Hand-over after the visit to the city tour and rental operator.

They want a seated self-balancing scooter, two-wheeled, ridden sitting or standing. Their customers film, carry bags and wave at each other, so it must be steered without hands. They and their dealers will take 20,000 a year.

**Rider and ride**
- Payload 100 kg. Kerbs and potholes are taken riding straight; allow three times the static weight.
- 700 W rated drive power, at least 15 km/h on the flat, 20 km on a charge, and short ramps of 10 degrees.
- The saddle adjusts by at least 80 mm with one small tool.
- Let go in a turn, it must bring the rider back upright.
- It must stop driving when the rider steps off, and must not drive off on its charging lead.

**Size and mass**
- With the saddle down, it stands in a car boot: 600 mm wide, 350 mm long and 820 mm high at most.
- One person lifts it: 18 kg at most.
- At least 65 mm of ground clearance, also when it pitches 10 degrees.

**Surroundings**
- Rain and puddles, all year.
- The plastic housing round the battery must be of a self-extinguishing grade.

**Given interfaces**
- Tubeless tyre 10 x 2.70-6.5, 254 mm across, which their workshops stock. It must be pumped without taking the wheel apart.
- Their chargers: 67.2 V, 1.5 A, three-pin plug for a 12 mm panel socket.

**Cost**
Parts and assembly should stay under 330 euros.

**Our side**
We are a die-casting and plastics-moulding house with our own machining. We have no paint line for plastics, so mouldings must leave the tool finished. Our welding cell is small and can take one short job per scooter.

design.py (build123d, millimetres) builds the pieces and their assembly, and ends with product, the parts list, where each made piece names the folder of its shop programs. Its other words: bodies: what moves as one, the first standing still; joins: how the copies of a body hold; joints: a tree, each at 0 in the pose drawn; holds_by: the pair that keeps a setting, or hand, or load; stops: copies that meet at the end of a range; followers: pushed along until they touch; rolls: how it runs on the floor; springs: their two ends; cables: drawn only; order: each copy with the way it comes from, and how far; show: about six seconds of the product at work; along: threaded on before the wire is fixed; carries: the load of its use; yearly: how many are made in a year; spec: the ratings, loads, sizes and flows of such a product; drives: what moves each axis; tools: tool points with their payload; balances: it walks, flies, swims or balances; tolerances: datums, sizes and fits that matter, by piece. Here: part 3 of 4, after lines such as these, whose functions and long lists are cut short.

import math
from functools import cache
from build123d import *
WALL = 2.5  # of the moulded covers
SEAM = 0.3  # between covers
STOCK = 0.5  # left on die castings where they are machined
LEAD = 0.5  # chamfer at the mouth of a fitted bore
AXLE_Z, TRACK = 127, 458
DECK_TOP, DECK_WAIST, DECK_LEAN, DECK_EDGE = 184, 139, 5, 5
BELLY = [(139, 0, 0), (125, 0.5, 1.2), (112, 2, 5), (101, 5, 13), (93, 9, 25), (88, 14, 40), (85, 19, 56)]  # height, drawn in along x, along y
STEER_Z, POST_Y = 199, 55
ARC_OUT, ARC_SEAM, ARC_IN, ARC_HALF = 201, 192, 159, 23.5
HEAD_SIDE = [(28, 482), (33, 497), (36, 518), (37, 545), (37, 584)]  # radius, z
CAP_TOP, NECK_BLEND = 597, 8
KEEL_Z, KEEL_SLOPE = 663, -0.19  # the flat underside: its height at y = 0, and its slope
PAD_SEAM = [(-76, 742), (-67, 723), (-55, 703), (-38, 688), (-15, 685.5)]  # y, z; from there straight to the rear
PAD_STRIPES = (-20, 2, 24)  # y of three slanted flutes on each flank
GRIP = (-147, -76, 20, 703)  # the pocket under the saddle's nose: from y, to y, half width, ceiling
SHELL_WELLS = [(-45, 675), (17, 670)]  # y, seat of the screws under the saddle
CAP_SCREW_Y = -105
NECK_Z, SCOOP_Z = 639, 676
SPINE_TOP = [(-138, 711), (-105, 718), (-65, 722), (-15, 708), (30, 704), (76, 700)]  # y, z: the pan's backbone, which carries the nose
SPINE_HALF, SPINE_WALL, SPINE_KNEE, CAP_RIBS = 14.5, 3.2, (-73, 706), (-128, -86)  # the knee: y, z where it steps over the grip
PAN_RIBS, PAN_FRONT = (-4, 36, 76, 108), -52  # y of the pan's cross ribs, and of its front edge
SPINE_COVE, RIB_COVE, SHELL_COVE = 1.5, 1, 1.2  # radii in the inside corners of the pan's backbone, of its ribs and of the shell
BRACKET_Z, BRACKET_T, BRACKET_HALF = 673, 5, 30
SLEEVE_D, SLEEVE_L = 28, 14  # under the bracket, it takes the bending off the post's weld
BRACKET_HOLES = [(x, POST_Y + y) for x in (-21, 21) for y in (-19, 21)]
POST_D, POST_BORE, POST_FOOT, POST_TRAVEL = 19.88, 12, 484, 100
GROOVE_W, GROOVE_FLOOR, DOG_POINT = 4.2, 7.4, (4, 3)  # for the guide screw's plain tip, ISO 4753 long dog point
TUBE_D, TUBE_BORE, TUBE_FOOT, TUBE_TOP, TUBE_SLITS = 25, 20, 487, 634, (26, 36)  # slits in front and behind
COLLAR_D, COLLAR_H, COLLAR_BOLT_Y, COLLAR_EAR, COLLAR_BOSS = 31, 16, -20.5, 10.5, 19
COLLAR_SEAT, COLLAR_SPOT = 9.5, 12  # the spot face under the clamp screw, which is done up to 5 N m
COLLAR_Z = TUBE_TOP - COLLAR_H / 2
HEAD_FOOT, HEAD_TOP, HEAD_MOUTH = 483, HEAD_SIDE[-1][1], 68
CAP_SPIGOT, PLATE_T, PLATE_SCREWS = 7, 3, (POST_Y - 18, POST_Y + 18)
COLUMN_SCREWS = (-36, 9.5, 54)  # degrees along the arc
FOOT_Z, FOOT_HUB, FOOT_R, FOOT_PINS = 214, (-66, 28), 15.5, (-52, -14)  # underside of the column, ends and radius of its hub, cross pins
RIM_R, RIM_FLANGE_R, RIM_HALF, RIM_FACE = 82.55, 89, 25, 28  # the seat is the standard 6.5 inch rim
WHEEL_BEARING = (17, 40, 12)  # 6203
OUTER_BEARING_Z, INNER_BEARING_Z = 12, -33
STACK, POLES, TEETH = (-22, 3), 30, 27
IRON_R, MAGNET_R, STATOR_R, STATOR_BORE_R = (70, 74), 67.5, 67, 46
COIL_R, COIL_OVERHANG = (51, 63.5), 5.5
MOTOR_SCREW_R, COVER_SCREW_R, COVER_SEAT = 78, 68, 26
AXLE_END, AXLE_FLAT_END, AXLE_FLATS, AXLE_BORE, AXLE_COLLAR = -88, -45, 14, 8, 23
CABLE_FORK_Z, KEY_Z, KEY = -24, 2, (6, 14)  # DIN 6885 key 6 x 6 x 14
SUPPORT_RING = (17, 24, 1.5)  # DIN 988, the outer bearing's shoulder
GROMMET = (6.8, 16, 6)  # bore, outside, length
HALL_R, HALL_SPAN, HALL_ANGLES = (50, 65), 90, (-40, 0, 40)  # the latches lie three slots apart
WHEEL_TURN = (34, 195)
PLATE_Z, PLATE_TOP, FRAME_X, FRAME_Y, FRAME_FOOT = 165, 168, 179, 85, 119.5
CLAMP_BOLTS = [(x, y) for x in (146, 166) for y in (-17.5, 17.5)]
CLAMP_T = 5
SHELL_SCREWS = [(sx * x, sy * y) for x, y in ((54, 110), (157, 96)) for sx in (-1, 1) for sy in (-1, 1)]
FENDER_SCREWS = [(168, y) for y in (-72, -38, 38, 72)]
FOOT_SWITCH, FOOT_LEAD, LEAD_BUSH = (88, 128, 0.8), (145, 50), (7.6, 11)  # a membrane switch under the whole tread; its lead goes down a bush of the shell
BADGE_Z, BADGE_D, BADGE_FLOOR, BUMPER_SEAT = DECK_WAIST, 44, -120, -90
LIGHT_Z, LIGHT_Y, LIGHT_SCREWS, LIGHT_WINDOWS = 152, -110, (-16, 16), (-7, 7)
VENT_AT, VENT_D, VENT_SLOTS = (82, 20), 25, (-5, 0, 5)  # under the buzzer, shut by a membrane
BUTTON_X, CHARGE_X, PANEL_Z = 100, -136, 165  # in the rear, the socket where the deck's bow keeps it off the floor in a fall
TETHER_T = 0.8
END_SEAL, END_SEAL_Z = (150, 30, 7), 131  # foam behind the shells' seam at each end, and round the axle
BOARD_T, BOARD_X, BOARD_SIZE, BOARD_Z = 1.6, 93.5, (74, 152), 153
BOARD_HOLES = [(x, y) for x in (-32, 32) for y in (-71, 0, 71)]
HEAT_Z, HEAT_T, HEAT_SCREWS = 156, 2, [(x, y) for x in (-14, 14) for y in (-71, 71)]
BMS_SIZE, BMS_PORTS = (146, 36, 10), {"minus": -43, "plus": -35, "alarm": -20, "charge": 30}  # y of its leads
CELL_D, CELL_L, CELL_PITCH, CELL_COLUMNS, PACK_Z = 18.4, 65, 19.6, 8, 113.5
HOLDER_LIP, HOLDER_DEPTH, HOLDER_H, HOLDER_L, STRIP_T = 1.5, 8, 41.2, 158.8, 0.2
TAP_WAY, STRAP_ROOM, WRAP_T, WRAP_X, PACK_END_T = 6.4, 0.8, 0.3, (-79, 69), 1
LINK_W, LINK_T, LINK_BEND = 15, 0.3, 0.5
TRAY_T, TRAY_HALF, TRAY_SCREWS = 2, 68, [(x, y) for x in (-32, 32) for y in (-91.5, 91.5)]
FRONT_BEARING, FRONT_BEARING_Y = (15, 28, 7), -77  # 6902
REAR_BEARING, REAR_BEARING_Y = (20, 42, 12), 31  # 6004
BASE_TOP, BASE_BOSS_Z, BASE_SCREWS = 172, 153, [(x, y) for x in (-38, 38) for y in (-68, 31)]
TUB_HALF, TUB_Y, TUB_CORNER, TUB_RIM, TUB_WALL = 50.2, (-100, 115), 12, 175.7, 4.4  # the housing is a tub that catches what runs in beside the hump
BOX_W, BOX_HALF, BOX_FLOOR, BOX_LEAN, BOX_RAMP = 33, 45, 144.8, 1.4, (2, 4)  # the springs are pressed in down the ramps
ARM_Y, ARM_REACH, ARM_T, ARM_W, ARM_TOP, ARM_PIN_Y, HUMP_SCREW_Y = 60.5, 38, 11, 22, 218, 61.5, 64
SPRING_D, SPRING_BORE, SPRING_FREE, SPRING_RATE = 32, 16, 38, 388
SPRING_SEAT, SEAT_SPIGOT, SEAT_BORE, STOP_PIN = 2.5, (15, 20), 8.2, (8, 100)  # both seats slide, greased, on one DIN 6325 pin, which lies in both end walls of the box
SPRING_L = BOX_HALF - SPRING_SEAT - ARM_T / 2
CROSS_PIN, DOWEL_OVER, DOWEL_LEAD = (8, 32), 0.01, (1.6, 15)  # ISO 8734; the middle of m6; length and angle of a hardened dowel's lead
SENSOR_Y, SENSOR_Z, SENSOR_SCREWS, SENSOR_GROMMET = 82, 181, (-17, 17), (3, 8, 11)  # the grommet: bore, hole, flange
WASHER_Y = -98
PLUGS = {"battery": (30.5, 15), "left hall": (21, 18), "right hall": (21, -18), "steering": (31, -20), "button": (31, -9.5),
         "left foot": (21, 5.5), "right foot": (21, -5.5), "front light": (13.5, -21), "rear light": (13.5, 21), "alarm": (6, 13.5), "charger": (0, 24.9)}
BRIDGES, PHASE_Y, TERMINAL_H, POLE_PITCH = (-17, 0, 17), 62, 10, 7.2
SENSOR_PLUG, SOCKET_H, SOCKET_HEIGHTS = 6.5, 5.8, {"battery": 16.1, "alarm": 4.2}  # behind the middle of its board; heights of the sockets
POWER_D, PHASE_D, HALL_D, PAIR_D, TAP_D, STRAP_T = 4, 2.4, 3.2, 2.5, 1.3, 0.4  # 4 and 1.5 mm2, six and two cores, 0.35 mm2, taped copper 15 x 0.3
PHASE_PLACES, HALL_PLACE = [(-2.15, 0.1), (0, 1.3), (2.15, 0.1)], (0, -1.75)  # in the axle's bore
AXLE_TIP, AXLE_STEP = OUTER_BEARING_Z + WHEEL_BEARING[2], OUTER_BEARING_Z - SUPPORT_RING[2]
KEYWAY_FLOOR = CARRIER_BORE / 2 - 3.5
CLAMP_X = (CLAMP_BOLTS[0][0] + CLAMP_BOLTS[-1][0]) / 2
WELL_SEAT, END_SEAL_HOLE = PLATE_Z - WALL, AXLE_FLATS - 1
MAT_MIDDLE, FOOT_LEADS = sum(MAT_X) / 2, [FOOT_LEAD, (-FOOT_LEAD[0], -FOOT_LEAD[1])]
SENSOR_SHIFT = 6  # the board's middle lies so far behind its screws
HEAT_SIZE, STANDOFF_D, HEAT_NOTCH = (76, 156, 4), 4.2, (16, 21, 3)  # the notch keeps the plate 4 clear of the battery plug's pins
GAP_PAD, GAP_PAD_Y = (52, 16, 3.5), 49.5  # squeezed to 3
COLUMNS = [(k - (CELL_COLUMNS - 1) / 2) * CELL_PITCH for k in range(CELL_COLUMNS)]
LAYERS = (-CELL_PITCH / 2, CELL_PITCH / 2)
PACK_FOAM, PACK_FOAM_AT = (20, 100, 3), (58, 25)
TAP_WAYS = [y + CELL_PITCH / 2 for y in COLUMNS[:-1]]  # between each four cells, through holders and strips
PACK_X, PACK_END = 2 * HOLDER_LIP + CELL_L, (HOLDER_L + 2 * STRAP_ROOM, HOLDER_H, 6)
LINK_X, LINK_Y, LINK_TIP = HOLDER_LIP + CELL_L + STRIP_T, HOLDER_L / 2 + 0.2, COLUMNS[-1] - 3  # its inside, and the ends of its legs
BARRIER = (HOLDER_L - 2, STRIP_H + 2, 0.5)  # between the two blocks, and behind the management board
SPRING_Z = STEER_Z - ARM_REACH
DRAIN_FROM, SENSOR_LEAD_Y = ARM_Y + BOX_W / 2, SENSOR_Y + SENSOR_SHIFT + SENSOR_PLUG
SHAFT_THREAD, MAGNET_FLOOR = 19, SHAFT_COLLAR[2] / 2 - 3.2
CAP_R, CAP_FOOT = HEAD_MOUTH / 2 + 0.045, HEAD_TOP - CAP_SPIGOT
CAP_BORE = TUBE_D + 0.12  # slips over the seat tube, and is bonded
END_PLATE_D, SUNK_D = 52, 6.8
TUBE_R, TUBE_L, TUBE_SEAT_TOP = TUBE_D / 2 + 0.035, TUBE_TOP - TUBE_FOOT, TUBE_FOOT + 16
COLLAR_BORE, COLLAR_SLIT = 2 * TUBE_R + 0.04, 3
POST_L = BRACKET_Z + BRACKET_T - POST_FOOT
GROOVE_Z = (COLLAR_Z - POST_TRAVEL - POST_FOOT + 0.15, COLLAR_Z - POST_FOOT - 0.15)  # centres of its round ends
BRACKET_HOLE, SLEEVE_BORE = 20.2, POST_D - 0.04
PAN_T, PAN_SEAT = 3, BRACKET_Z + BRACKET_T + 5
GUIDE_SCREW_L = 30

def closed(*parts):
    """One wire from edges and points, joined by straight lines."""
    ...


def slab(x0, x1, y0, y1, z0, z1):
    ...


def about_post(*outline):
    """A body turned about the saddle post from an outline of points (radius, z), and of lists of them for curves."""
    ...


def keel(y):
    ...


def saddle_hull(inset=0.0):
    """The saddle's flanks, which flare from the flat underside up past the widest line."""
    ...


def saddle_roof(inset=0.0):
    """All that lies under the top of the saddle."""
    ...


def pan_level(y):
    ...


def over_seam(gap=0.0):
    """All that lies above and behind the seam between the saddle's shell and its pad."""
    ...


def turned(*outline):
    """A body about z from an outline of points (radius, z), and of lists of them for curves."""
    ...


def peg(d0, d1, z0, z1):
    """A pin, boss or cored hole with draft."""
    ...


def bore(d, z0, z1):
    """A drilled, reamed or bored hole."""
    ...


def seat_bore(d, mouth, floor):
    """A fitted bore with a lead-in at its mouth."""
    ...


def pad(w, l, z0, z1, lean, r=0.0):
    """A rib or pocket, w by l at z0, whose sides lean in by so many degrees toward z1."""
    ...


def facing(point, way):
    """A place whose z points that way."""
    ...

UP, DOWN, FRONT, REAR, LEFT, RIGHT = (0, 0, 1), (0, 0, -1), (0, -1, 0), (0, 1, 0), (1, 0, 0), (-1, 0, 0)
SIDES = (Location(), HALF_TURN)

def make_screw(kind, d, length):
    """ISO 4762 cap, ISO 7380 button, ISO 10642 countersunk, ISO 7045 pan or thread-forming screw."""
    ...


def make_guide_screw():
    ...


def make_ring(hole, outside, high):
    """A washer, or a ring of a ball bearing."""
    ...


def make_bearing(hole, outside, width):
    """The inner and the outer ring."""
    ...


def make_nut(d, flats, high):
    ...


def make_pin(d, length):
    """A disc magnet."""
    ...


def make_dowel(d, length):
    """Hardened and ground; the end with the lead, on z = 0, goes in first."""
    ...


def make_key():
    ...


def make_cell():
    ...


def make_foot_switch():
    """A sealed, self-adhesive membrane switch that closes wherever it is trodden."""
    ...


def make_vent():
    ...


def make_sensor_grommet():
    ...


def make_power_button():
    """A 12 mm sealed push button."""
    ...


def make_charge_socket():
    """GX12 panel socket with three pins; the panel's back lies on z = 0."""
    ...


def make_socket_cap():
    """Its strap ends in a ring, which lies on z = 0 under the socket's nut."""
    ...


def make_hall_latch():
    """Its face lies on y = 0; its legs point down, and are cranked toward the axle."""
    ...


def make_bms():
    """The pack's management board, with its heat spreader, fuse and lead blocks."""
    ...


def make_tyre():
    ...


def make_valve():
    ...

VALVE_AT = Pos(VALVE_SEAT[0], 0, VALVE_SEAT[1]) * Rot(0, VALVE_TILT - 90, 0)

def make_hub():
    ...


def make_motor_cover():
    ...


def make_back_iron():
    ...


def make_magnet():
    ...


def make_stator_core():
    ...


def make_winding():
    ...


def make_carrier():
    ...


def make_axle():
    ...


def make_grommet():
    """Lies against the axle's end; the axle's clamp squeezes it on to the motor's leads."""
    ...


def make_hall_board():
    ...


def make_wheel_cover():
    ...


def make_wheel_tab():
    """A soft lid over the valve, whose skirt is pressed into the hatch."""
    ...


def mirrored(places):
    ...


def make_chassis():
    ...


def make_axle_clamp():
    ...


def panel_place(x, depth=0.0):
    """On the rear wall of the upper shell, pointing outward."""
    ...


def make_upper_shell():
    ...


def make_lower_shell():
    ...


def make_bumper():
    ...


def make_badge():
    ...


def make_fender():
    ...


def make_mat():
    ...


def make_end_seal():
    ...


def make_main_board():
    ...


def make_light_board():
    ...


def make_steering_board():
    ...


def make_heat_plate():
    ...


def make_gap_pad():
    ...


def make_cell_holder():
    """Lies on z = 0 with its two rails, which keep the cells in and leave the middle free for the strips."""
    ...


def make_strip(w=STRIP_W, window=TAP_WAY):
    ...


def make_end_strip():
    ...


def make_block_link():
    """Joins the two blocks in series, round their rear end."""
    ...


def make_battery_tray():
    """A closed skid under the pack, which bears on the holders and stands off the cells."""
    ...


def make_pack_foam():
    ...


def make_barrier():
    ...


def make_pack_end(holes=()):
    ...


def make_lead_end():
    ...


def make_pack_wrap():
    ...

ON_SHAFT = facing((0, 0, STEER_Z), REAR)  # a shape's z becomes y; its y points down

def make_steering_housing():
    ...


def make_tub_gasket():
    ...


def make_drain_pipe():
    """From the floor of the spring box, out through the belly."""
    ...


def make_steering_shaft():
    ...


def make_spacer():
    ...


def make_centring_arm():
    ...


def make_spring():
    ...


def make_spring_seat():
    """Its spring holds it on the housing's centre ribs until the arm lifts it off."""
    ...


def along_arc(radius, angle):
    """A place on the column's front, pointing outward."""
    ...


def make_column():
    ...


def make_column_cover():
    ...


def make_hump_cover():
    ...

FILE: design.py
def head_cap_casting():
    r, hole, top = HEAD_SIDE[-1][0], TUBE_D / 2, CAP_TOP
    with BuildPart() as cap:
        add(turned((hole - 0.4, CAP_FOOT + 2), (15.8, CAP_FOOT + 2), (16.5, top - 4), (17.5, top - 3), (26, top - 3), (30, top - 6), (31, CAP_FOOT), (CAP_R + 0.4, CAP_FOOT), (CAP_R + 0.6, HEAD_TOP - STOCK),
                   (r, HEAD_TOP - STOCK), [(r - 0.2, HEAD_TOP + 3), (r - 2.4, top - 5), (r - 7, top - 1), (r - 12, top)], (hole - 1.1, top)))
    return cap.part


def make_head_cap():
    with BuildPart() as cap:
        add(head_cap_casting())
        add(turned((CAP_R - 0.5, CAP_FOOT), (CAP_R, CAP_FOOT + 0.5), (CAP_R, HEAD_TOP), (40, HEAD_TOP), (40, CAP_FOOT)), mode=Mode.SUBTRACT)
        add(seat_bore(CAP_BORE, CAP_FOOT + 2, CAP_TOP), mode=Mode.SUBTRACT)
    return cap.part


def make_end_plate():
    with BuildPart() as plate:
        with BuildSketch():
            Circle(END_PLATE_D / 2)
        extrude(amount=PLATE_T)
        with Locations(*[(0, y - POST_Y, PLATE_T) for y in PLATE_SCREWS]):
            CounterSinkHole(1.7, SUNK_D / 2, counter_sink_angle=90)
    return plate.part


def make_seat_tube():
    with BuildPart() as tube:
        with BuildSketch(Plane.XZ):
            Polygon((TUBE_BORE / 2, 0), (TUBE_R - 0.5, 0), (TUBE_R, 0.5), (TUBE_R, TUBE_L - 0.5), (TUBE_R - 0.5, TUBE_L), (TUBE_BORE / 2 + LEAD, TUBE_L), (TUBE_BORE / 2, TUBE_L - LEAD), align=None)
        revolve(axis=Axis.Z)
        for slit, way in zip(TUBE_SLITS, (1, -1)):
            with BuildSketch(Plane.XZ):
                with Locations((0, TUBE_L)):
                    SlotOverall(2 * slit, 3, rotation=90)
            extrude(amount=way * TUBE_D, mode=Mode.SUBTRACT)
        add(facing((0, 0, COLLAR_Z - TUBE_FOOT), LEFT) * bore(6.5, 0, 15), mode=Mode.SUBTRACT)
    return tube.part


def collar_forging():
    with BuildPart() as collar:
        with BuildSketch() as section:
            Circle(COLLAR_D / 2)
            Rectangle(2 * COLLAR_EAR, 6.5 - COLLAR_BOLT_Y, align=(Align.CENTER, Align.MAX))
            Rectangle(COLLAR_BOSS, 12, align=(Align.MIN, Align.CENTER))
            fillet([v for v in section.vertices() if v.X > 5 or v.Y < -5], 1.5)
        extrude(amount=COLLAR_H / 2, taper=3)
        mirror(about=Plane.XY)
        for way in (UP, DOWN):  # punched in to a thin web
            add(facing((0, 0, 0), way) * peg(19, 21.5, 2, COLLAR_H / 2 + 1), mode=Mode.SUBTRACT)
    return collar.part


def make_collar():
    with BuildPart() as collar:
        add(collar_forging())
        add(seat_bore(COLLAR_BORE, -COLLAR_H / 2, COLLAR_H), mode=Mode.SUBTRACT)
        Box(COLLAR_SLIT, 40, 2 * COLLAR_H, align=(Align.CENTER, Align.MAX, Align.CENTER), mode=Mode.SUBTRACT)
        with Locations(facing((0, COLLAR_BOLT_Y, 0), LEFT)):
            add([bore(6, 0, 12), bore(6.6, -12, 0), bore(COLLAR_SPOT, -12, -COLLAR_SEAT)], mode=Mode.SUBTRACT)
        add(facing((0, 0, 0), LEFT) * bore(6, 0, 25), mode=Mode.SUBTRACT)
    return collar.part


# ---------------------------------------------------------------- saddle


def make_post():
    with BuildPart() as post:
        add(make_ring(POST_BORE, POST_D, POST_L))
        chamfer(post.edges().filter_by(GeomType.CIRCLE).group_by(Axis.Z)[0].sort_by(SortBy.RADIUS)[-1], 0.6)
        with BuildSketch(Plane.YZ.offset(GROOVE_FLOOR)):
            with Locations((0, sum(GROOVE_Z) / 2)):
                SlotCenterToCenter(GROOVE_Z[1] - GROOVE_Z[0], GROOVE_W, rotation=90)
        extrude(amount=4, mode=Mode.SUBTRACT)
    return post.part


def make_post_sleeve():
    with BuildPart() as sleeve:
        add(make_ring(SLEEVE_BORE, SLEEVE_D, SLEEVE_L))
        chamfer(sleeve.edges().filter_by(GeomType.CIRCLE).group_by(Axis.Z)[0].sort_by(SortBy.RADIUS)[0], LEAD)
    return sleeve.part

def make_saddle_bracket():
    with BuildPart() as bracket:
        with BuildSketch():
            RectangleRounded(2 * BRACKET_HALF, 2 * BRACKET_HALF, 7)
            Circle(BRACKET_HOLE / 2, mode=Mode.SUBTRACT)
            with Locations(*[(x, y - POST_Y) for x, y in BRACKET_HOLES]):
                Circle(2.5, mode=Mode.SUBTRACT)
        extrude(amount=BRACKET_T)
    return bracket.part


def across(*outline):
    """An outline of points (y, z), drawn right across the saddle."""
    return Solid.extrude(Face(closed(*[(-100, y, z) for y, z in outline])), (200, 0, 0))


def under_spine(depth=0.0):
    """All that lies so deep under the top of the pan's backbone."""
    top = [(y, z - depth) for y, z in SPINE_TOP]
    return across((top[0][0] - 5, 660), (top[0][0] - 5, top[0][1] - 1), *top, (top[-1][0] + 5, top[-1][1]), (top[-1][0] + 5, 660))


def spine(inset=0.0):
    """The backbone's outside, which narrows upward, or with an inset the channel in it."""
    y0, y1 = SPINE_TOP[0][0], SPINE_TOP[-1][0]
    y0, y1 = y0 + inset, y1 - inset / 2  # a cross rib is its rear wall
    return Pos(0, (y0 + y1) / 2) * pad(2 * (SPINE_HALF + 0.5 - inset), y1 - y0, 670, 730, 0.8) & under_spine(inset * PAN_T / SPINE_WALL)


def over_parting():
    """What the upper half of the pan's mould forms."""
    return over_seam(-0.3) + slab(-140, 140, -220, -45, SPINE_KNEE[1], 790)


def well_core(y, seat, grow=0.0):
    return Pos(0, y) * peg(4.2 + 2 * grow, 7 + 2 * grow, seat + 17 - grow, 725)


def coved(rooms, radius, chosen):
    """The rooms between ribs, with the edges rounded whose middles are chosen."""
    return [room.fillet(radius, [edge for edge in room.edges() if chosen(edge.center())]) for room in rooms.solids()]


def cap_boss_hole(grow=0.0):
    """Cored from below."""
    return Pos(0, CAP_SCREW_Y) * peg(8.2 + 2 * grow, 7.6 + 2 * grow, SPINE_KNEE[1] - 1, 725)


def spine_rooms():
    """The channel in the backbone, between its webs and the wells of the shell's screws."""
    last = PAN_RIBS[1]
    webs = [Pos(0, last - 90) * pad(3.4, 180, 730, 660, 0.5), *[Pos(0, y) * pad(40, 3.2, 730, 660, 0.5) for y in PAN_RIBS[:2]]]
    return coved(spine(SPINE_WALL) - webs - [Pos(0, y) * peg(6.6, 11, 665, 725) for y, _ in SHELL_WELLS], SPINE_COVE, lambda at: at.Z > 671)


def rib_rooms():
    """Under the pan, between its ribs, its bosses and the backbone's keel."""
    ribs = [Pos(x, 42) * pad(3.8, 260, 712, 660, 0.6) for x, _ in BRACKET_HOLES[::2]] + [Pos(0, y) * pad(230, 3.2, 712, 660, 0.6) for y in PAN_RIBS]
    bosses = [Pos(x, y) * peg(13.6, 15, 665, 712) for x, y in BRACKET_HOLES]
    keelson = Pos(0, SPINE_TOP[-1][0] - 100) * pad(2 * SPINE_HALF + 1, 200, SPINE_KNEE[1], 660, 0.8)
    rooms = slab(-100, 100, PAN_FRONT - 2, 160, 670, 712) - over_seam(-PAN_T) - ribs - bosses - keelson
    return coved(rooms, RIB_COVE, lambda at: at.Z > 671 and abs(at.X) < 99 and PAN_FRONT - 1 < at.Y < 159 and abs(at.Y - PAD_SEAM[-1][0]) > 0.01)


def over_pan():
    """All that lies on the pan beside its backbone."""
    rooms = (over_seam() & slab(-100, 100, PAN_FRONT - 2, 90, 600, 729)) - pad(2 * SPINE_HALF + 1, 400, 670, 730, 0.8)
    return coved(rooms, SPINE_COVE, lambda at: at.Z < 705 and abs(at.X) < 20 and PAN_FRONT - 1 < at.Y < 89)


def make_saddle_pan():
    foot, knee, rear = BRACKET_Z + BRACKET_T, SPINE_KNEE, SPINE_TOP[-1][0]
    wings = Solid.extrude(Face(closed((-30, -60, foot), (30, -60, foot), (80, -60, 712), (-80, -60, 712))), (0, 220, 0))
    ribbed = across((-39, 712), (-38, foot), (88, foot), (124, pan_level(124) - 2), (124, 712)) & wings
    keelson = across(knee, (knee[0] + 5, foot + 2), (knee[0] + 13, foot), (rear, foot), (rear + 1, knee[1]))
    with BuildPart() as pan:
        add([ribbed, over_seam(-PAN_T) & slab(-100, 100, PAN_FRONT, 160, 600, 712)])
        add([over_seam() - under_spine(), *over_pan()], mode=Mode.SUBTRACT)
        add([spine() & over_parting(), (pad(2 * SPINE_HALF + 1, 400, knee[1], foot, 0.8) & keelson) - over_parting()])
        add([*rib_rooms(), *spine_rooms(), cap_boss_hole()], mode=Mode.SUBTRACT)
        with Locations(*BRACKET_HOLES):
            add([peg(10, 10.8, PAN_SEAT, 712), peg(5.5, 5.6, foot - 1, PAN_SEAT)], mode=Mode.SUBTRACT)
        for y, seat in SHELL_WELLS:
            add(Pos(0, y) * peg(7.2, 7.4, seat + 2, foot + 1))
            add([Pos(0, y) * peg(2.85, 2.6, seat + 2, seat + 15), well_core(y, seat)], mode=Mode.SUBTRACT)
        add(saddle_hull(WALL + 0.6), mode=Mode.INTERSECT)
    return pan.part


def make_saddle_pad():
    flutes = [Solid.extrude(Face(closed(*[(s * x, y + dy + 0.45 * (x - 30), 690) for x, dy in ((28, 0), (52 + 0.35 * y, 0), (52 + 0.35 * y, 9), (28, 9))])), (0, 0, 60)) for y in PAD_STRIPES for s in (-1, 1)]
    with BuildPart() as cushion:
        add(saddle_hull() & saddle_roof() & over_seam())
        add([spine(), *[flute - saddle_roof(0.8) for flute in flutes]], mode=Mode.SUBTRACT)
    return cushion.part


def grip_pocket(grow=0.0):
    y0, y1, half, top = GRIP
    pocket = Pos(0, (y0 + y1) / 2) * pad(2 * (half + 3 + grow), y1 - y0 + 12 + 2 * grow, 668, top + grow, 11, half + 1 + grow)
    return pocket.fillet(SHELL_COVE + grow, pocket.edges().group_by(Axis.Z)[-1])


def scoops(grow=0.0):
    """A step under each wing."""
    def section(y, x, z):
        return closed((x - 12 - grow, y, z - 34), (x - grow, y, z + grow), (110, y, z + grow), (110, y, z - 34))
    side = Solid.make_loft([section(14 - grow, 47, SCOOP_Z - 14), section(40 - grow, 47, SCOOP_Z), section(130, 50, SCOOP_Z)], ruled=True)
    side = side.fillet(SHELL_COVE + grow, [edge for edge in side.edges() if edge.center().X < 55 and edge.center().Z > SCOOP_Z - 10 and abs((edge % 0.5).Y) > 0.5])
    return [side, side.mirror(Plane.YZ)]


def saddle_room():
    """The inside of the shell, rounded where keel, flanks and steps meet, and at the roots of grip and screw wells."""
    room = (saddle_hull(WALL) - scoops(WALL)).solid()
    flank, floor = room.faces().sort_by(SortBy.AREA)[-1], room.faces().filter_by(Plane((0, 0, 0), z_dir=(0, -KEEL_SLOPE, 1)))[0]
    room = room.fillet(SHELL_COVE, [edge for edge in room.edges() if edge.center().Z < 700 and (edge in flank.edges() or edge in floor.edges())])
    risers = [grip_pocket(2.3), *[Pos(0, y) * peg(12.6, 11.6, 650, seat + 2) for y, seat in SHELL_WELLS]]
    rest = (room - risers).solid()
    return rest.fillet(RIB_COVE, [edge for edge in rest.edges() if (edge @ 0.5).Z < keel((edge @ 0.5).Y) + WALL + 0.5 and any(riser.is_inside(edge @ 0.5, 0.01) for riser in risers)])


def make_saddle_shell():
    neck = [(13.2, NECK_Z), (14, 648), (17.5, 657)]
    with BuildPart() as shell:
        add([saddle_hull() - scoops(), about_post((0, NECK_Z), neck, (0, neck[-1][1]))])
        fillet([edge for edge in shell.edges(Select.NEW) if (edge.center() - Vector(0, POST_Y, keel(POST_Y))).length < POST_D], SHELL_COVE)
        add([saddle_room(), grip_pocket(), Pos(0, POST_Y) * peg(POST_D + 1.3, POST_D + 2, NECK_Z, 665)], mode=Mode.SUBTRACT)
        add(over_seam(-SEAM), mode=Mode.SUBTRACT)
        add(slab(-70, 70, -200, -50, 690, 760) - saddle_roof(3 + SEAM), mode=Mode.SUBTRACT)
        for y, seat in SHELL_WELLS:
            with Locations((0, y)):
                add([peg(8.6, 7.6, 650, seat), peg(3.9, 4, seat, seat + 3)], mode=Mode.SUBTRACT)
        add(Pos(0, CAP_SCREW_Y) * peg(3.3, 3.4, GRIP[3] - 1, GRIP[3] + 3), mode=Mode.SUBTRACT)
    return shell.part


def make_nose_cap():
    foot = GRIP[3] + 2.3
    with BuildPart() as cap:
        add(saddle_hull() & saddle_roof() & slab(-70, 70, -200, -48, 690, 760))
        add([saddle_roof(3) - Pos(0, CAP_SCREW_Y) * peg(6, 6.8, foot, 730), over_seam(-SEAM)], mode=Mode.SUBTRACT)
        add([(Pos(0, y) * pad(22, 2.2, 735, 705, 0.6) & saddle_roof(1.5)) - under_spine() for y in CAP_RIBS])  # they stand on the pan's backbone
        add(Pos(0, CAP_SCREW_Y) * peg(2.35, 2.1, foot, foot + 14), mode=Mode.SUBTRACT)
    return cap.part


# ---------------------------------------------------------------- assembly

AXLES = [Pos(s * TRACK / 2, 0, AXLE_Z) * Rot(0, s * 90, 0) for s in (1, -1)]  # left, right
WHEELS = [place * Rot(0, 0, turn) for place, turn in zip(AXLES, WHEEL_TURN)]
ON_POST = Pos(0, POST_Y, 0)
ON_MAIN_BOARD = Pos(BOARD_X, 0, BOARD_Z) * Rot(180, 0, 0)


def ring_of(radius, count, start=0):
    return PolarLocations(radius, count, start_angle=start).locations


def under(x, y, z):
    """The place of a screw that goes in from below."""
    return facing((x, y, z), DOWN)


def twice(places):
    """Each place on the left, then each half a turn away on the right."""
    return [side * place for side in SIDES for place in places]


def copies(name, first, last=None):
    return [f"{name}-{k}" for k in range(first, (last or first) + 1)]


def share(name, count, side):
    """The copies that belong to the left (0) or the right (1) side."""
    return copies(name, side * count + 1, (side + 1) * count)


def put(names, way=None, travel=0, **more):
    names = [names] if isinstance(names, str) else names
    return {"put": names, **({"from": list(way), "travel": travel} if way else {}), **more}


def wheel_steps(side):
    n, s, name = side + 1, (1, -1)[side], ("left", "right")[side]
    out, inward = (s, 0, 0), (-s, 0, 0)
    def bearing(k):
        return [f"Wheel bearing inner ring-{2 * side + k}", f"Wheel bearing outer ring-{2 * side + k}"]
    return [
        {"group": f"{name} stator", "steps": [put(f"Axle-{n}"), put(f"Key-{n}", FRONT, 15), put(f"Stator carrier-{n}", out, 55),
                                              put([f"Stator core-{n}", f"Stator winding-{n}"], inward, 110), put(share("Hall latch", 3, side), inward, 15), put(f"Hall board-{n}", inward, 70),
                                              put(f"Support ring-{n}", out, 20)]},
        {"group": f"{name} motor cover", "steps": [put(f"Motor cover-{n}"), put(bearing(2), out, 20)]},
        {"group": f"{name} wheel", "steps": [put(f"Hub-{n}"), put(bearing(1), inward, 55), put(f"Back iron-{n}", inward, 35), put(share("Magnet", POLES, side), inward, 35),
                                             put(f"Valve-{n}", path=[way_of(WHEELS[side] * VALVE_AT, 7), [25 * s, 0, 0]]), put(f"Tyre-{n}", inward, 70),
                                             put(f"@{name} stator", inward, 65), put(f"@{name} motor cover", inward, 80), put(share("Motor screw", 6, side), inward, 25),
                                             put(f"End seal-{n}", inward, 55)]},
        {"group": f"{name} wheel cover", "steps": [put(f"Wheel cover-{n}"), put(f"Wheel tab-{n}", out, 12)]}]


def block_steps(side):
    out, inward = ((1, -1)[side], 0, 0), ((-1, 1)[side], 0, 0)
    holders, strips = share("Cell holder", 2, side), share("Cell strip", 7, side)
    return {"group": f"block {side + 1}", "steps": [put(holders[0]), put(share("Cell", 16, side), out, 20), put(holders[1], out, 20), put(strips[:4], inward, 10),
                                                    put(strips[4:] + share("End strip", 2, side), out, 10)]}


def block_joins(side):
    holders, cells, strips = share("Cell holder", 2, side), share("Cell", 16, side), share("Cell strip", 7, side)
    spans = [cells[k:k + 4] for k in (0, 4, 8, 12, 2, 6, 10)] + [cells[:2], cells[-2:]]
    return ([[holder, "Pack wrap-1", "glue"] for holder in holders]
            + [[strip, cell, "weld"] for strip, span in zip(strips + share("End strip", 2, side), spans) for cell in span])


def wheel_joins(side):
    n = side + 1
    outer, inner = share("Wheel bearing outer ring", 2, side), share("Wheel bearing inner ring", 2, side)
    return [[f"Tyre-{n}", f"Hub-{n}", "press"], [f"Back iron-{n}", f"Hub-{n}", "press"], [outer[0], f"Hub-{n}", "press"], [outer[1], f"Motor cover-{n}", "press"],
            *[[ring, f"Axle-{n}", "press"] for ring in inner], [f"Stator carrier-{n}", f"Axle-{n}", "press"], [f"Stator core-{n}", f"Stator carrier-{n}", "press"],
            *[[latch, other, how] for latch in share("Hall latch", 3, side) for other, how in ((f"Stator core-{n}", "glue"), (f"Hall board-{n}", "solder"))],
            [f"Hall board-{n}", f"Stator winding-{n}", "glue"], [f"Wheel tab-{n}", f"Wheel cover-{n}", "press"], [f"End seal-{n}", f"Axle-{n}", "press"],
            *[[magnet, f"Back iron-{n}", "glue"] for magnet in share("Magnet", POLES, side)]]


def wheel_body(side):
    counts = {"Hub": 1, "Motor cover": 1, "Back iron": 1, "Magnet": POLES, "Tyre": 1, "Valve": 1, "Wheel bearing outer ring": 2, "Motor screw": 6, "Wheel cover": 1, "Wheel tab": 1, "Wheel cover screw": 6}
    return [copy for name, count in counts.items() for copy in share(name, count, side)]


def way_of(place, length=1.0):
    """Where a place's z points."""
    return [round(v, 3) for v in (place * Pos(0, 0, length)).position - place.position]


def made(name, material, finish, folder=None, **more):
    return {name: {"folder": folder or name.lower().replace(" ", "_"), "material": material, "finish": finish, **more}}


def thread(male, d, pitch, z0, z1):
    return [{"male": male, "d": d, "pitch": pitch, "from": [0, 0, z0], "to": [0, 0, z1]}]


# ---------------------------------------------------------------- cables

def cable(d, colour, *corners):
    """A lead of the deck from corner to corner, each rounded to a little over three diameters."""
    corners = [Vector(p) for p in corners]
    ways = [(b - a).normalized() for a, b in zip(corners, corners[1:])]
    through = [(corners[0], ways[0])]
    for corner, before, after in zip(corners[1:], ways, ways[1:]):
        reach = 3.3 * d * math.tan(math.radians(before.get_angle(after)) / 2)
        through += [(corner - before * reach, before), (corner + after * reach, after)]
    through.append((corners[-1], ways[-1]))
    return {"d": d, "finish": f"{colour} rubber", "through": [["deck", [round(v, 2) for v in point], [round(v, 3) for v in way]] for point, way in through]}


def up_to(plug, z, shift=0.0):
    """The last two corners of a lead that rises from z into a socket of the main board."""
    x, y = PLUGS[plug]
    return [(BOARD_X + x, y + shift, z), (BOARD_X + x, y + shift, BOARD_Z - BOARD_T - SOCKET_HEIGHTS.get(plug, SOCKET_H))]


def bms_port(name):
    return -PACK_X - BMS_SIZE[2], BMS_PORTS[name], PACK_Z


def through_axle(side, x, y, spread, end):
    """From the stator into the axle, at x, y in its bore."""
    fork = Vector(x, y, CABLE_FORK_Z - 0.41 * y)
    corners = [(x + spread, *end), (x + spread, 33, end[1]), (x + spread / 2, 27.5, -13), fork + Vector(0, 17, 17), fork]
    return [(AXLES[side] * Pos(*corner)).position for corner in corners]


def motor_cables(side):
    s, out = (1, -1)[side], []
    for k, (colour, (x, y), u) in enumerate(zip(("yellow", "green", "blue"), PHASE_PLACES, BRIDGES)):
        inside = through_axle(side, x, y, 4 * x, (COIL_R[0] - 3.7, STACK[0] - 3.4))
        _, y, z = inside[-1]
        if side:
            turn, lane = -112 - 3 * k, -PHASE_Y - 2.7 * k
            way = [(turn, y, z), (turn, lane, 137), (BOARD_X + u - 8, lane, 137)]
        else:
            way = [(BOARD_X + u, y, z), (BOARD_X + u, PHASE_Y, z)]
        out.append(cable(PHASE_D, colour, *inside, *way, (BOARD_X + u, s * PHASE_Y, BOARD_Z - BOARD_T - TERMINAL_H)))
    inside = through_axle(side, *HALL_PLACE, 0, (HALL_R[0], STACK[0] - 7.6))
    _, y, z = inside[-1]
    way = [(-124, y, z), (-124, -58, 141), (88, -58, 141), *up_to("right hall", 132)] if side else [(116, y, z), *up_to("left hall", 131)]
    return out + [cable(HALL_D, "black", *inside, *way)]


def battery_cables():
    """Straps, taps and thermistor lie inside the pack's wrap; only fused leads leave it."""
    x, y, z = LINK_X, COLUMNS[-1], PACK_Z
    foot, strap, flank, edge, back = x + STRAP_T / 2, x + STRAP_T, (HOLDER_L + STRAP_ROOM) / 2, (TAP_WAY - TAP_D) / 2, -PACK_X
    out = [cable(STRAP_T, "red", (foot, -y, z + 4), (strap, -flank, z + 4), (back - 4, -flank, z + 4), (back - 4, -68, z + 4)),
           cable(PHASE_D, "black", (-x, -y, z), (back, -y, z)), cable(TAP_D, "white", (-x - LINK_T, y, z), (back, y, z)),
           cable(TAP_D, "black", (back, 2, z + 0.7), (back + 16, 2, z + 0.7), (back / 2, 2.8, z + 2.8))]  # the thermistor
    for k, v in enumerate(TAP_WAYS):
        u = x if k % 2 else HOLDER_LIP
        out += [cable(TAP_D, "white", (u, v, z + edge), (u - 8, v, z + 0.7), (back, v, z + 0.7)), cable(TAP_D, "white", (-u, v, z - edge), (back, v, z - edge))]
    for pole, colour, shift in (("plus", "red", -POLE_PITCH / 2), ("minus", "black", POLE_PITCH / 2)):
        v = BMS_PORTS[pole]
        out.append(cable(POWER_D, colour, bms_port(pole), (-94, v, z), (-94, v, 140.5), (0, v, 140.5), (40, v, 136.8), (82, v, 136.8), (96 + shift, v + 28, 106), *up_to("battery", 106, shift)))
    v = BMS_PORTS["alarm"]
    return out + [cable(PAIR_D, "black", bms_port("alarm"), (-89, v, z), (-89, v - 6, 146), (-66, -39, 146), (30, -39, 146), (60, -39, 140.5), (80, -39, 133), *up_to("alarm", 128))]


def signal_cables():
    (x, y), socket_y = FOOT_LEAD, -LIGHT_Y - BOARD_T - SOCKET_H
    button, pins, charge = panel_place(BUTTON_X, 21).position, panel_place(CHARGE_X, 12.5).position, panel_place(CHARGE_X, 22).position
    out = [cable(PAIR_D, "black", (x, y, DECK_TOP), (x, y, 132.5), (100, y, 132.5), *up_to("left foot", 132.5)),
           cable(PAIR_D, "black", (-x, -y, DECK_TOP), (-x, -y, 131), (-104, -y, 131), (-90, -y, 146), (30, -y, 146), (60, -y, 140.5), (80, -y, 135), *up_to("right foot", 134))]
    for s, plug in ((-1, "front light"), (1, "rear light")):
        out.append(cable(PAIR_D, "black", (0, s * socket_y, LIGHT_Z), (0, s * 91, LIGHT_Z), (30, s * 100, LIGHT_Z), (87, s * 100, LIGHT_Z), (87, s * 100, 116), (87, s * 70, 116), *up_to(plug, 120)))
    return out + [cable(SENSOR_GROMMET[0], "black", (0, SENSOR_LEAD_Y, SENSOR_Z - SOCKET_H), (0, SENSOR_LEAD_Y, 156), (22, 100, 156), (91, 100, 156), (91, 100, 113), (91, 60, 113), *up_to("steering", 115)),
                  cable(PAIR_D, "black", button, (button.X, button.Y, 116), *up_to("button", 119)),
                  cable(PAIR_D, "black", pins, charge, (charge.X, charge.Y, PACK_Z), (-110, BMS_PORTS["charge"], PACK_Z), bms_port("charge")),
                  cable(PAIR_D, "black", pins, charge, (-115, 88, 108), (-70, 86, 108), (82, 86, 108), (84, 45, 134), *up_to("charger", 134))]


if __name__ == "__main__":
    wheel_inner, wheel_outer = make_bearing(*WHEEL_BEARING)
    front_inner, front_outer = make_bearing(*FRONT_BEARING)
    rear_inner, rear_outer = make_bearing(*REAR_BEARING)
    tyre, valve, hub, motor_cover, back_iron, magnet = make_tyre(), make_valve(), make_hub(), make_motor_cover(), make_back_iron(), make_magnet()
    axle, key, carrier, stator_core, winding, hall_board = make_axle(), make_key(), make_carrier(), make_stator_core(), make_winding(), make_hall_board()
    wheel_cover, wheel_tab, axle_clamp, bumper, fender, mat, badge = make_wheel_cover(), make_wheel_tab(), make_axle_clamp(), make_bumper(), make_fender(), make_mat(), make_badge()
    cell, cell_holder, strip, end_strip, pack_foam, gap_pad = make_cell(), make_cell_holder(), make_strip(), make_end_strip(), make_pack_foam(), make_gap_pad()
    foot_switch, light_board, barrier, end_seal = make_foot_switch(), make_light_board(), make_barrier(), make_end_seal()
    spring, spring_seat, stop_pin, support_ring = make_spring(), make_spring_seat(), make_dowel(*STOP_PIN), make_ring(*SUPPORT_RING)
    standoff, cross_pin = make_ring(3, STANDOFF_D, HEAT_Z + HEAT_T - BOARD_Z), make_dowel(*CROSS_PIN)
    hall_latch, grommet, screw = make_hall_latch(), make_grommet(), cache(make_screw)
    pack_top = PACK_Z + HOLDER_H / 2 + WRAP_T
    cell_ends = (HOLDER_LIP, HOLDER_LIP + CELL_L)

    assembly = Compound(children=[
        make_chassis(),  # Chassis-1
        *[place * axle for place in AXLES],  # Axle
        *[place * facing((0, -KEYWAY_FLOOR, KEY_Z), FRONT) * key for place in AXLES],  # Key
        *[place * carrier for place in AXLES],  # Stator carrier
        *[place * stator_core for place in AXLES],  # Stator core
        *[place * winding for place in AXLES],  # Stator winding
        *[place * Pos(0, 0, STACK[0] - COIL_OVERHANG) * Rot(0, 180, 0) * hall_board for place in AXLES],  # Hall board
        *[place * Rot(0, 0, angle) * Pos(0, STATOR_R - 0.2, STACK[0]) * hall_latch for place in AXLES for angle in HALL_ANGLES],  # Hall latch
        *[place * Pos(0, 0, AXLE_END - GROMMET[2]) * grommet for place in AXLES],  # Motor lead grommet
        *[place * Pos(0, 0, AXLE_STEP) * support_ring for place in AXLES],  # Support ring
        *[side * facing((FRAME_X - 0.7, 0, END_SEAL_Z), LEFT) * end_seal for side in SIDES],  # End seal
        *[place * Pos(0, 0, z) * wheel_inner for place in AXLES for z in (OUTER_BEARING_Z, INNER_BEARING_Z)],  # Wheel bearing inner ring
        *[place * Pos(0, 0, z) * wheel_outer for place in WHEELS for z in (OUTER_BEARING_Z, INNER_BEARING_Z)],  # Wheel bearing outer ring
        *[place * hub for place in WHEELS],  # Hub
        *[place * back_iron for place in WHEELS],  # Back iron
        *[place * pole * magnet for place in WHEELS for pole in ring_of(0, POLES)],  # Magnet
        *[place * tyre for place in WHEELS],  # Tyre
        *[place * VALVE_AT * valve for place in WHEELS],  # Valve
        *[place * motor_cover for place in WHEELS],  # Motor cover
        *[place * at * under(0, 0, -RIM_FACE) * screw("button", 4, 12) for place in WHEELS for at in ring_of(MOTOR_SCREW_R, 6, 30)],  # Motor screw
        *[place * wheel_cover for place in WHEELS],  # Wheel cover
        *[place * wheel_tab for place in WHEELS],  # Wheel tab
        *[place * at * Pos(0, 0, COVER_SEAT) * screw("button", 4, 8) for place in WHEELS for at in ring_of(COVER_SCREW_R, 6, 30)],  # Wheel cover screw
        *[side * Pos(CLAMP_X, 0, AXLE_Z - AXLE_FLATS / 2 - CLAMP_T) * axle_clamp for side in SIDES],  # Axle clamp
        *[place * screw("cap", 8, 20) for place in twice([under(x, y, AXLE_Z - AXLE_FLATS / 2 - CLAMP_T) for x, y in CLAMP_BOLTS])],  # Clamp screw
        *[side * Pos(MAT_MIDDLE, 0, DECK_TOP) * foot_switch for side in SIDES],  # Foot switch
        Pos(BOARD_X, 0, HEAT_Z) * make_heat_plate(),  # Heat plate-1
        *[Pos(BOARD_X + x, y, HEAT_Z + HEAT_T) * Rot(180, 0, 0) * standoff for x, y in BOARD_HOLES],  # Standoff
        *[under(BOARD_X + x, y, HEAT_Z) * screw("button", 4, 10) for x, y in HEAT_SCREWS],  # Heat plate screw
        *[Pos(BOARD_X, y, HEAT_Z - GAP_PAD[2]) * gap_pad for y in (-GAP_PAD_Y, GAP_PAD_Y)],  # Gap pad
        ON_MAIN_BOARD * make_main_board(),  # Main board-1
        *[under(BOARD_X + x, y, BOARD_Z - BOARD_T) * screw("pan", 3, 6) for x, y in BOARD_HOLES],  # Main board screw
        facing((-PACK_X, 0, PACK_Z), RIGHT) * make_bms(),  # Battery management board-1
        *[place * cell_holder for place in twice([facing((0, 0, PACK_Z), LEFT), facing((sum(cell_ends), 0, PACK_Z), RIGHT)])],  # Cell holder
        *[place * cell for place in twice([facing((cell_ends[k % 2], y, PACK_Z + z), (LEFT, RIGHT)[k % 2]) for k, y in enumerate(COLUMNS) for z in LAYERS])],  # Cell
        *[place * strip for place in twice([facing((cell_ends[k % 2], COLUMNS[k] + CELL_PITCH / 2, PACK_Z), (RIGHT, LEFT)[k % 2]) for k in (0, 2, 4, 6, 1, 3, 5)])],  # Cell strip
        *[place * end_strip for place in twice([facing((cell_ends[1], y, PACK_Z), LEFT) for y in (COLUMNS[0], COLUMNS[-1])])],  # End strip
        Pos(0, 0, PACK_Z) * make_block_link(),  # Block link-1
        *[Pos(x, y, pack_top) * pack_foam for x, y in mirrored([PACK_FOAM_AT])],  # Pack foam
        *[facing((x, 0, PACK_Z), RIGHT) * barrier for x in (HOLDER_LIP - STRIP_T, BARRIER[2] - PACK_X)],  # Pack barrier
        facing((PACK_X, 0, PACK_Z), LEFT) * make_pack_end(),  # Pack end-1
        facing((WRAP_X[0], 0, PACK_Z), LEFT) * make_lead_end(),  # Pack lead end-1
        facing((WRAP_X[0], 0, PACK_Z), LEFT) * make_pack_wrap(),  # Pack wrap-1
        make_battery_tray(),  # Battery tray-1
        *[under(x, y, FRAME_FOOT - TRAY_T) * screw("button", 4, 12) for x, y in TRAY_SCREWS],  # Tray screw
        *[side * bumper for side in SIDES],  # Bumper
        *[side * facing((0, BUMPER_SEAT - WALL, BADGE_Z), FRONT) * screw("button", 4, 10) for side in SIDES],  # Bumper screw
        *[side * facing((0, LIGHT_Y + BOARD_T, LIGHT_Z), FRONT) * light_board for side in SIDES],  # Light board
        *[place * screw("tapping", 2.9, 9.5) for place in twice([facing((x, LIGHT_Y + BOARD_T, LIGHT_Z), REAR) for x in LIGHT_SCREWS])],  # Light board screw
        facing((0, BADGE_FLOOR, BADGE_Z), FRONT) * badge,  # Badge-1
        facing((0, -BADGE_FLOOR, BADGE_Z), REAR) * badge,  # Tail lens-1
        make_upper_shell(),  # Upper shell-1
        panel_place(BUTTON_X) * make_power_button(),  # Power button-1
        panel_place(BUTTON_X, WALL + 3.05) * make_nut(12, 14, 3),  # Power button nut-1
        panel_place(CHARGE_X, WALL + 0.05) * make_charge_socket(),  # Charge socket-1
        panel_place(CHARGE_X, -TETHER_T) * make_nut(12, 14, 2),  # Charge socket nut-1
        panel_place(CHARGE_X) * make_socket_cap(),  # Charge socket cap-1
        make_lower_shell(),  # Lower shell-1
        Pos(*VENT_AT, BELLY[-1][0] + WALL) * make_vent(),  # Vent membrane-1
        *[under(x, y, WELL_SEAT) * screw("tapping", 3.5, 16) for x, y in SHELL_SCREWS],  # Shell screw
        *[side * fender for side in SIDES],  # Fender
        *[place * screw("tapping", 3.5, 16) for place in twice([under(x, y, PLATE_Z) for x, y in FENDER_SCREWS])],  # Fender screw
        *[side * mat for side in SIDES],  # Foot mat
        make_steering_housing(),  # Steering housing-1
        *[Pos(x, y, BASE_TOP) * screw("cap", 6, 16) for x, y in BASE_SCREWS],  # Housing screw
        ON_SHAFT * Pos(0, 0, FRONT_BEARING_Y) * front_outer,  # Front bearing outer ring-1
        ON_SHAFT * Pos(0, 0, FRONT_BEARING_Y) * front_inner,  # Front bearing inner ring-1
        ON_SHAFT * Pos(0, 0, REAR_BEARING_Y) * rear_outer,  # Rear bearing outer ring-1
        ON_SHAFT * Pos(0, 0, REAR_BEARING_Y) * rear_inner,  # Rear bearing inner ring-1
        *[facing((s * ARM_T / 2, ARM_Y, SPRING_Z), (s, 0, 0)) * spring_seat for s in (1, -1)],  # Spring seat
        *[facing((s * (BOX_HALF - SPRING_L), ARM_Y, SPRING_Z), (s, 0, 0)) * spring for s in (1, -1)],  # Centring spring
        facing((STOP_PIN[1] / 2, ARM_Y, SPRING_Z), RIGHT) * stop_pin,  # Stop pin-1
        Pos(0, sum(TUB_Y) / 2, TUB_RIM) * make_tub_gasket(),  # Tub gasket-1
        make_drain_pipe(),  # Drain pipe-1

        Pos(0, SENSOR_LEAD_Y, PLATE_TOP) * make_sensor_grommet(),  # Sensor grommet-1
        Pos(0, SENSOR_Y + SENSOR_SHIFT, SENSOR_Z) * make_steering_board(),  # Steering board-1
        *[Pos(x, SENSOR_Y, SENSOR_Z + BOARD_T) * screw("pan", 3, 6) for x in SENSOR_SCREWS],  # Steering board screw
        ON_SHAFT * make_steering_shaft(),  # Steering shaft-1
        under(0, SENSOR_Y - 1, STEER_Z - MAGNET_FLOOR) * make_pin(6, 3),  # Steering magnet-1
        ON_SHAFT * make_centring_arm(),  # Centring arm-1
        *[facing((-CROSS_PIN[1] / 2, y, STEER_Z), LEFT) * cross_pin for y in (*FOOT_PINS, ARM_PIN_Y)],  # Cross pin
        ON_SHAFT * Pos(0, 0, WASHER_Y) * make_spacer(),  # Spacer-1
        facing((0, WASHER_Y, STEER_Z), FRONT) * make_ring(10.5, 20, 2),  # Shaft washer-1
        facing((0, WASHER_Y - 2, STEER_Z), FRONT) * screw("button", 10, 20),  # Shaft screw-1
        make_hump_cover(),  # Hump cover-1
        Pos(0, HUMP_SCREW_Y, ARM_TOP + 2) * screw("button", 4, 8),  # Hump screw-1
        make_column(),  # Column-1
        make_column_cover(),  # Column cover-1
        *[along_arc(ARC_OUT, angle) * screw("button", 4, 10) for angle in COLUMN_SCREWS],  # Column screw
        ON_POST * make_head_cap(),  # Head cap-1
        under(0, POST_Y, HEAD_FOOT) * make_end_plate(),  # End plate-1
        *[under(0, y, HEAD_FOOT - PLATE_T) * screw("sunk", 3, 10) for y in PLATE_SCREWS],  # End plate screw
        Pos(0, POST_Y, TUBE_FOOT) * make_seat_tube(),  # Seat tube-1
        Pos(0, POST_Y, COLLAR_Z) * make_collar(),  # Collar-1
        facing((-COLLAR_SEAT, POST_Y + COLLAR_BOLT_Y, COLLAR_Z), RIGHT) * screw("cap", 6, 20),  # Collar screw-1
        facing((GROOVE_FLOOR + 0.1 + GUIDE_SCREW_L, POST_Y, COLLAR_Z), LEFT) * make_guide_screw(),  # Guide screw-1
        facing((COLLAR_BOSS, POST_Y, COLLAR_Z), LEFT) * make_nut(6, 10, 5.2),  # Guide screw nut-1
        Pos(0, POST_Y, POST_FOOT) * make_post(),  # Saddle post-1
        Pos(0, POST_Y, BRACKET_Z - SLEEVE_L) * make_post_sleeve(),  # Post sleeve-1
        Pos(0, POST_Y, BRACKET_Z) * make_saddle_bracket(),  # Saddle bracket-1
        make_saddle_pan(),  # Saddle pan-1
        *[Pos(x, y, PAN_SEAT) * screw("button", 5, 10) for x, y in BRACKET_HOLES],  # Pan screw
        make_saddle_pad(),  # Saddle pad-1
        make_saddle_shell(),  # Saddle shell-1
        *[under(0, y, seat) * screw("tapping", 3.5, 13) for y, seat in SHELL_WELLS],  # Saddle screw
        make_nose_cap(),  # Saddle nose-1
        under(0, CAP_SCREW_Y, GRIP[3]) * screw("tapping", 2.9, 13),  # Saddle nose screw-1
    ])

CAST = "aluminium A380"
SHELL, GLOSS, BAND = "#242528 plastic", "#0b0b0c plastic", "#38393d plastic"
BRIGHT = ("Wheel cover screw", "Motor screw", "Column screw", "Shaft screw", "Collar screw", "End plate screw")
SEATS = [(1, 1, "left spring seat"), (2, -1, "right spring seat")]
STATOR = "wound hub motor stator 134 x 25, 27 slots, 60 V 350 W, 1.1 N m/A"
SCREWS = {"Motor screw": "ISO7380 M4x12", "Wheel cover screw": "ISO7380 M4x8", "Clamp screw": "ISO4762 M8x20", "Heat plate screw": "ISO7380 M4x10", "Main board screw": "ISO7045 M3x6",
          "Tray screw": "ISO7380 M4x12", "Bumper screw": "ISO7380 M4x10", "Light board screw": "TAPPING 2.9x9.5", "Shell screw": "TAPPING 3.5x16",
          "Fender screw": "TAPPING 3.5x16", "Housing screw": "ISO4762 M6x16", "Steering board screw": "ISO7045 M3x6", "Shaft screw": "ISO7380 M10x20", "Shaft washer": "ISO7089 M10",
          "Hump screw": "ISO7380 M4x8", "Column screw": "ISO7380 M4x10", "End plate screw": "ISO10642 M3x10", "Collar screw": "ISO4762 M6x20", "Guide screw nut": "ISO4032 M6",
          "Pan screw": "ISO7380 M5x10", "Saddle screw": "TAPPING 3.5x13", "Saddle nose screw": "TAPPING 2.9x13", "Standoff": "STANDOFF M3x5"}

product = {
    "name": "Seated self-balancing scooter",
    "yearly": 20000,
    "pieces": {
        **made("Chassis", CAST, "aluminium"), **made("Hub", CAST, "black paint"), **made("Motor cover", CAST, "black paint"), **made("Stator carrier", CAST, "aluminium"),
        **made("Steering housing", CAST, "aluminium"), **made("Column", CAST, "#242528 paint"), **made("Head cap", CAST, "#242528 paint"),
        **made("Axle", "alloy steel 42CrMo4", "zinc steel"), **made("Back iron", "mild steel S235", "zinc steel"), **made("Steering shaft", "alloy steel 42CrMo4", "zinc steel"),
        **made("Spacer", "stainless steel 303", "stainless steel"), **made("Centring arm", "sintered steel", "zinc steel"), **made("Spring seat", "cold-heading steel C10C", "blackened steel"),
        **made("Seat tube", "structural steel S355", "chrome"), **made("Saddle post", "structural steel S355", "chrome"), **made("Collar", "aluminium 6061-T6", "aluminium"),
        **made("Post sleeve", "structural steel S355", "chrome"), **made("Drain pipe", "stainless steel 304", "stainless steel"),
        **made("Axle clamp", "steel C45", "zinc steel"), **made("Saddle bracket", "structural steel S355", "chrome"), **made("Battery tray", "aluminium 5052-H32", "aluminium"),
        **made("Block link", "copper", "copper"), **made("Heat plate", "aluminium 5052-H32", "aluminium"), **made("End plate", "aluminium 5052-H32", "aluminium"),
        **made("Cell strip", "steel DC01", "steel"), **made("End strip", "steel DC01", "steel"),  # stamped from coil that is bought nickel-plated, and spot-welded
        **made("Cell holder", "PC-ABS V0", "black plastic"), **made("Pack barrier", "PC V0", "black plastic"), **made("Pack end", "PC V0", "black plastic"), **made("Pack lead end", "PC V0", "black plastic"),
        **made("Upper shell", "ABS V0", SHELL), **made("Lower shell", "ABS V0", BAND), **made("Bumper", "ABS V0", BAND), **made("Fender", "PC-ABS", SHELL),
        **made("Hump cover", "ABS", SHELL), **made("Column cover", "ABS", SHELL), **made("Wheel cover", "ABS", "#3c3f44 plastic"), **made("Wheel tab", "silicone", "#b5121f plastic"),
        **made("Badge", "PC", "#b5121f plastic"), **made("Tail lens", "PC", "#d0181e plastic", "badge"),
        **made("Saddle pan", "PA6-GF30", "black plastic"), **made("Saddle shell", "ABS", GLOSS), **made("Saddle nose", "ABS", GLOSS),
        **made("Saddle pad", "foam", "#18181a plastic"),  # integral-skin polyurethane, lacquered in the mould
        **made("Foot mat", "rubber EPDM", "black rubber"), **made("Motor lead grommet", "rubber EPDM", "black rubber"),
        **made("Pack foam", "foam", "black rubber"), **made("Tub gasket", "foam", "black rubber"), **made("End seal", "foam", "black rubber"), **made("Gap pad", "silicone", "#7f93ad plastic"),
        **made("Main board", "FR4", "green"), **made("Hall board", "FR4", "green"), **made("Steering board", "FR4", "green"), **made("Light board", "FR4", "green"),
        **{name: {"bought": size, **({"finish": "stainless steel"} if name in BRIGHT else {})} for name, size in SCREWS.items()},
        **{f"{name} bearing {ring} ring": {"bought": f"BEARING {size}"} for name, size in (("Wheel", 6203), ("Front", 6902), ("Rear", 6004)) for ring in ("inner", "outer")},
        "Tyre": {"bought": "tubeless tyre 10 x 2.70-6.5", "material": "rubber", "finish": "black rubber", "grams": 620},
        "Valve": {"bought": "screw-in tyre valve M6 with O-ring and cap", "material": "brass", "finish": "brass", "grams": 6, "threads": thread(True, 6, 1, 0, -5)},
        "Stator core": {"bought": STATOR, "material": "electrical steel M400-50A", "finish": "steel", "grams": 760},
        "Stator winding": {"bought": STATOR, "material": "copper", "finish": "copper", "grams": 330},
        "Magnet": {"bought": "neodymium arc magnet N38SH 25 x 13.7 x 2.5", "material": "neodymium", "finish": "nickel", "grams": 6.3},
        "Hall latch": {"bought": "Hall latch SS41F, TO-92S, 5 V", "material": "bakelite", "finish": "black plastic", "grams": 0.1},
        "Steering magnet": {"bought": "MAGNET 6x3"},
        "Key": {"bought": "parallel key DIN 6885 A 6 x 6 x 14", "material": "steel C45", "finish": "steel", "grams": 3.6},
        "Support ring": {"bought": "support ring DIN 988 17 x 24 x 1.5", "material": "spring steel", "finish": "steel", "grams": 2.7},
        "Centring spring": {"bought": f"die spring ISO 10243 {SPRING_D} x {SPRING_FREE}, heavy duty (red), {SPRING_RATE} N/mm", "material": "spring steel", "finish": "red paint", "grams": 98},
        "Guide screw": {"bought": "socket head cap screw M6 x 30 with ISO 4753 long dog point, A2-70", "material": "stainless steel 304", "finish": "stainless steel", "grams": 7.8,
                        "threads": thread(True, 6, 1, 0, DOG_POINT[1] - GUIDE_SCREW_L)},
        "Cross pin": {"bought": "hardened dowel pin 8 m6 x 32, steel, ISO 8734", "material": "hardened steel, 60 HRC", "finish": "ground steel", "grams": 12.5},
        "Stop pin": {"bought": "hardened dowel pin 8 m6 x 100, steel, DIN 6325", "material": "hardened steel, 60 HRC", "finish": "ground steel", "grams": 39.4},
        "Cell": {"bought": "lithium-ion cell 18650, 3.7 V 2.2 Ah, high drain, 22 A", "material": "steel", "finish": "#2f6fb5 plastic", "grams": 43},
        "Battery management board": {"bought": "16S lithium protection board (BMS) 67.2 V 45 A with balancing, 60 A fuse, thermistor, isolated early alarm output and a blocked charge port",
                                     "material": "FR4", "finish": "green", "grams": 65},
        "Pack wrap": {"bought": "adhesive-lined heat-shrink sleeve, 220 flat, 0.3 thick", "material": "PVC", "finish": "#2f6fb5 plastic", "grams": 24},
        "Foot switch": {"bought": "sealed self-adhesive membrane mat switch 88 x 128, 24 V 50 mA", "material": "PET", "finish": "black plastic", "grams": 9},
        "Vent membrane": {"bought": "self-adhesive acoustic vent membrane 25 on a PET ring, IP67", "material": "PET", "finish": "black plastic", "grams": 0.2},
        "Sensor grommet": {"bought": "push-in rubber grommet for a 3 mm lead, hole 8, wall 4", "material": "rubber EPDM", "finish": "black rubber", "grams": 0.5},
        "Power button": {"bought": "panel push button 12 mm, momentary, flush, 2 A", "material": "stainless steel", "finish": "stainless steel", "grams": 7, "threads": thread(True, 12, 0.75, 0, -12)},
        "Power button nut": {"bought": "panel nut M12 x 0.75", "material": "brass", "finish": "nickel", "grams": 1.4, "threads": thread(False, 12, 0.75, 3, 0)},
        "Charge socket": {"bought": "GX aviation connector, 12 mm panel socket, 3 pins, 125 V, 5 A", "material": "zinc", "finish": "nickel", "grams": 6, "threads": thread(True, 12, 1, 9.5, 0)},
        "Charge socket cap": {"bought": "rubber dust cap with strap and ring for a 12 mm aviation socket", "material": "rubber", "finish": "black rubber", "grams": 1},
        "Charge socket nut": {"bought": "panel nut M12 x 1", "material": "brass", "finish": "nickel", "grams": 1, "threads": thread(False, 12, 1, 2, 0)},
    },
    "bodies": {
        "deck": ["Chassis-1"],
        "left wheel": wheel_body(0),
        "right wheel": wheel_body(1),
        "column": [*(f"{name}-1" for name in ("Column", "Column cover", "Head cap", "End plate", "Seat tube", "Collar", "Collar screw", "Guide screw", "Guide screw nut", "Steering shaft", "Steering magnet", "Centring arm",
                                              "Spacer", "Shaft washer", "Shaft screw", "Hump cover", "Hump screw", "Front bearing inner ring", "Rear bearing inner ring")),
                   *copies("Column screw", 1, 3), *copies("End plate screw", 1, 2), *copies("Cross pin", 1, 3)],
        **{seat: [f"Spring seat-{n}", f"Centring spring-{n}"] for n, _, seat in SEATS},
        "saddle": [*(f"Saddle {name}-1" for name in ("post", "bracket", "pan", "pad", "shell", "nose", "nose screw")), "Post sleeve-1", *copies("Pan screw", 1, 4), *copies("Saddle screw", 1, 2)],
    },
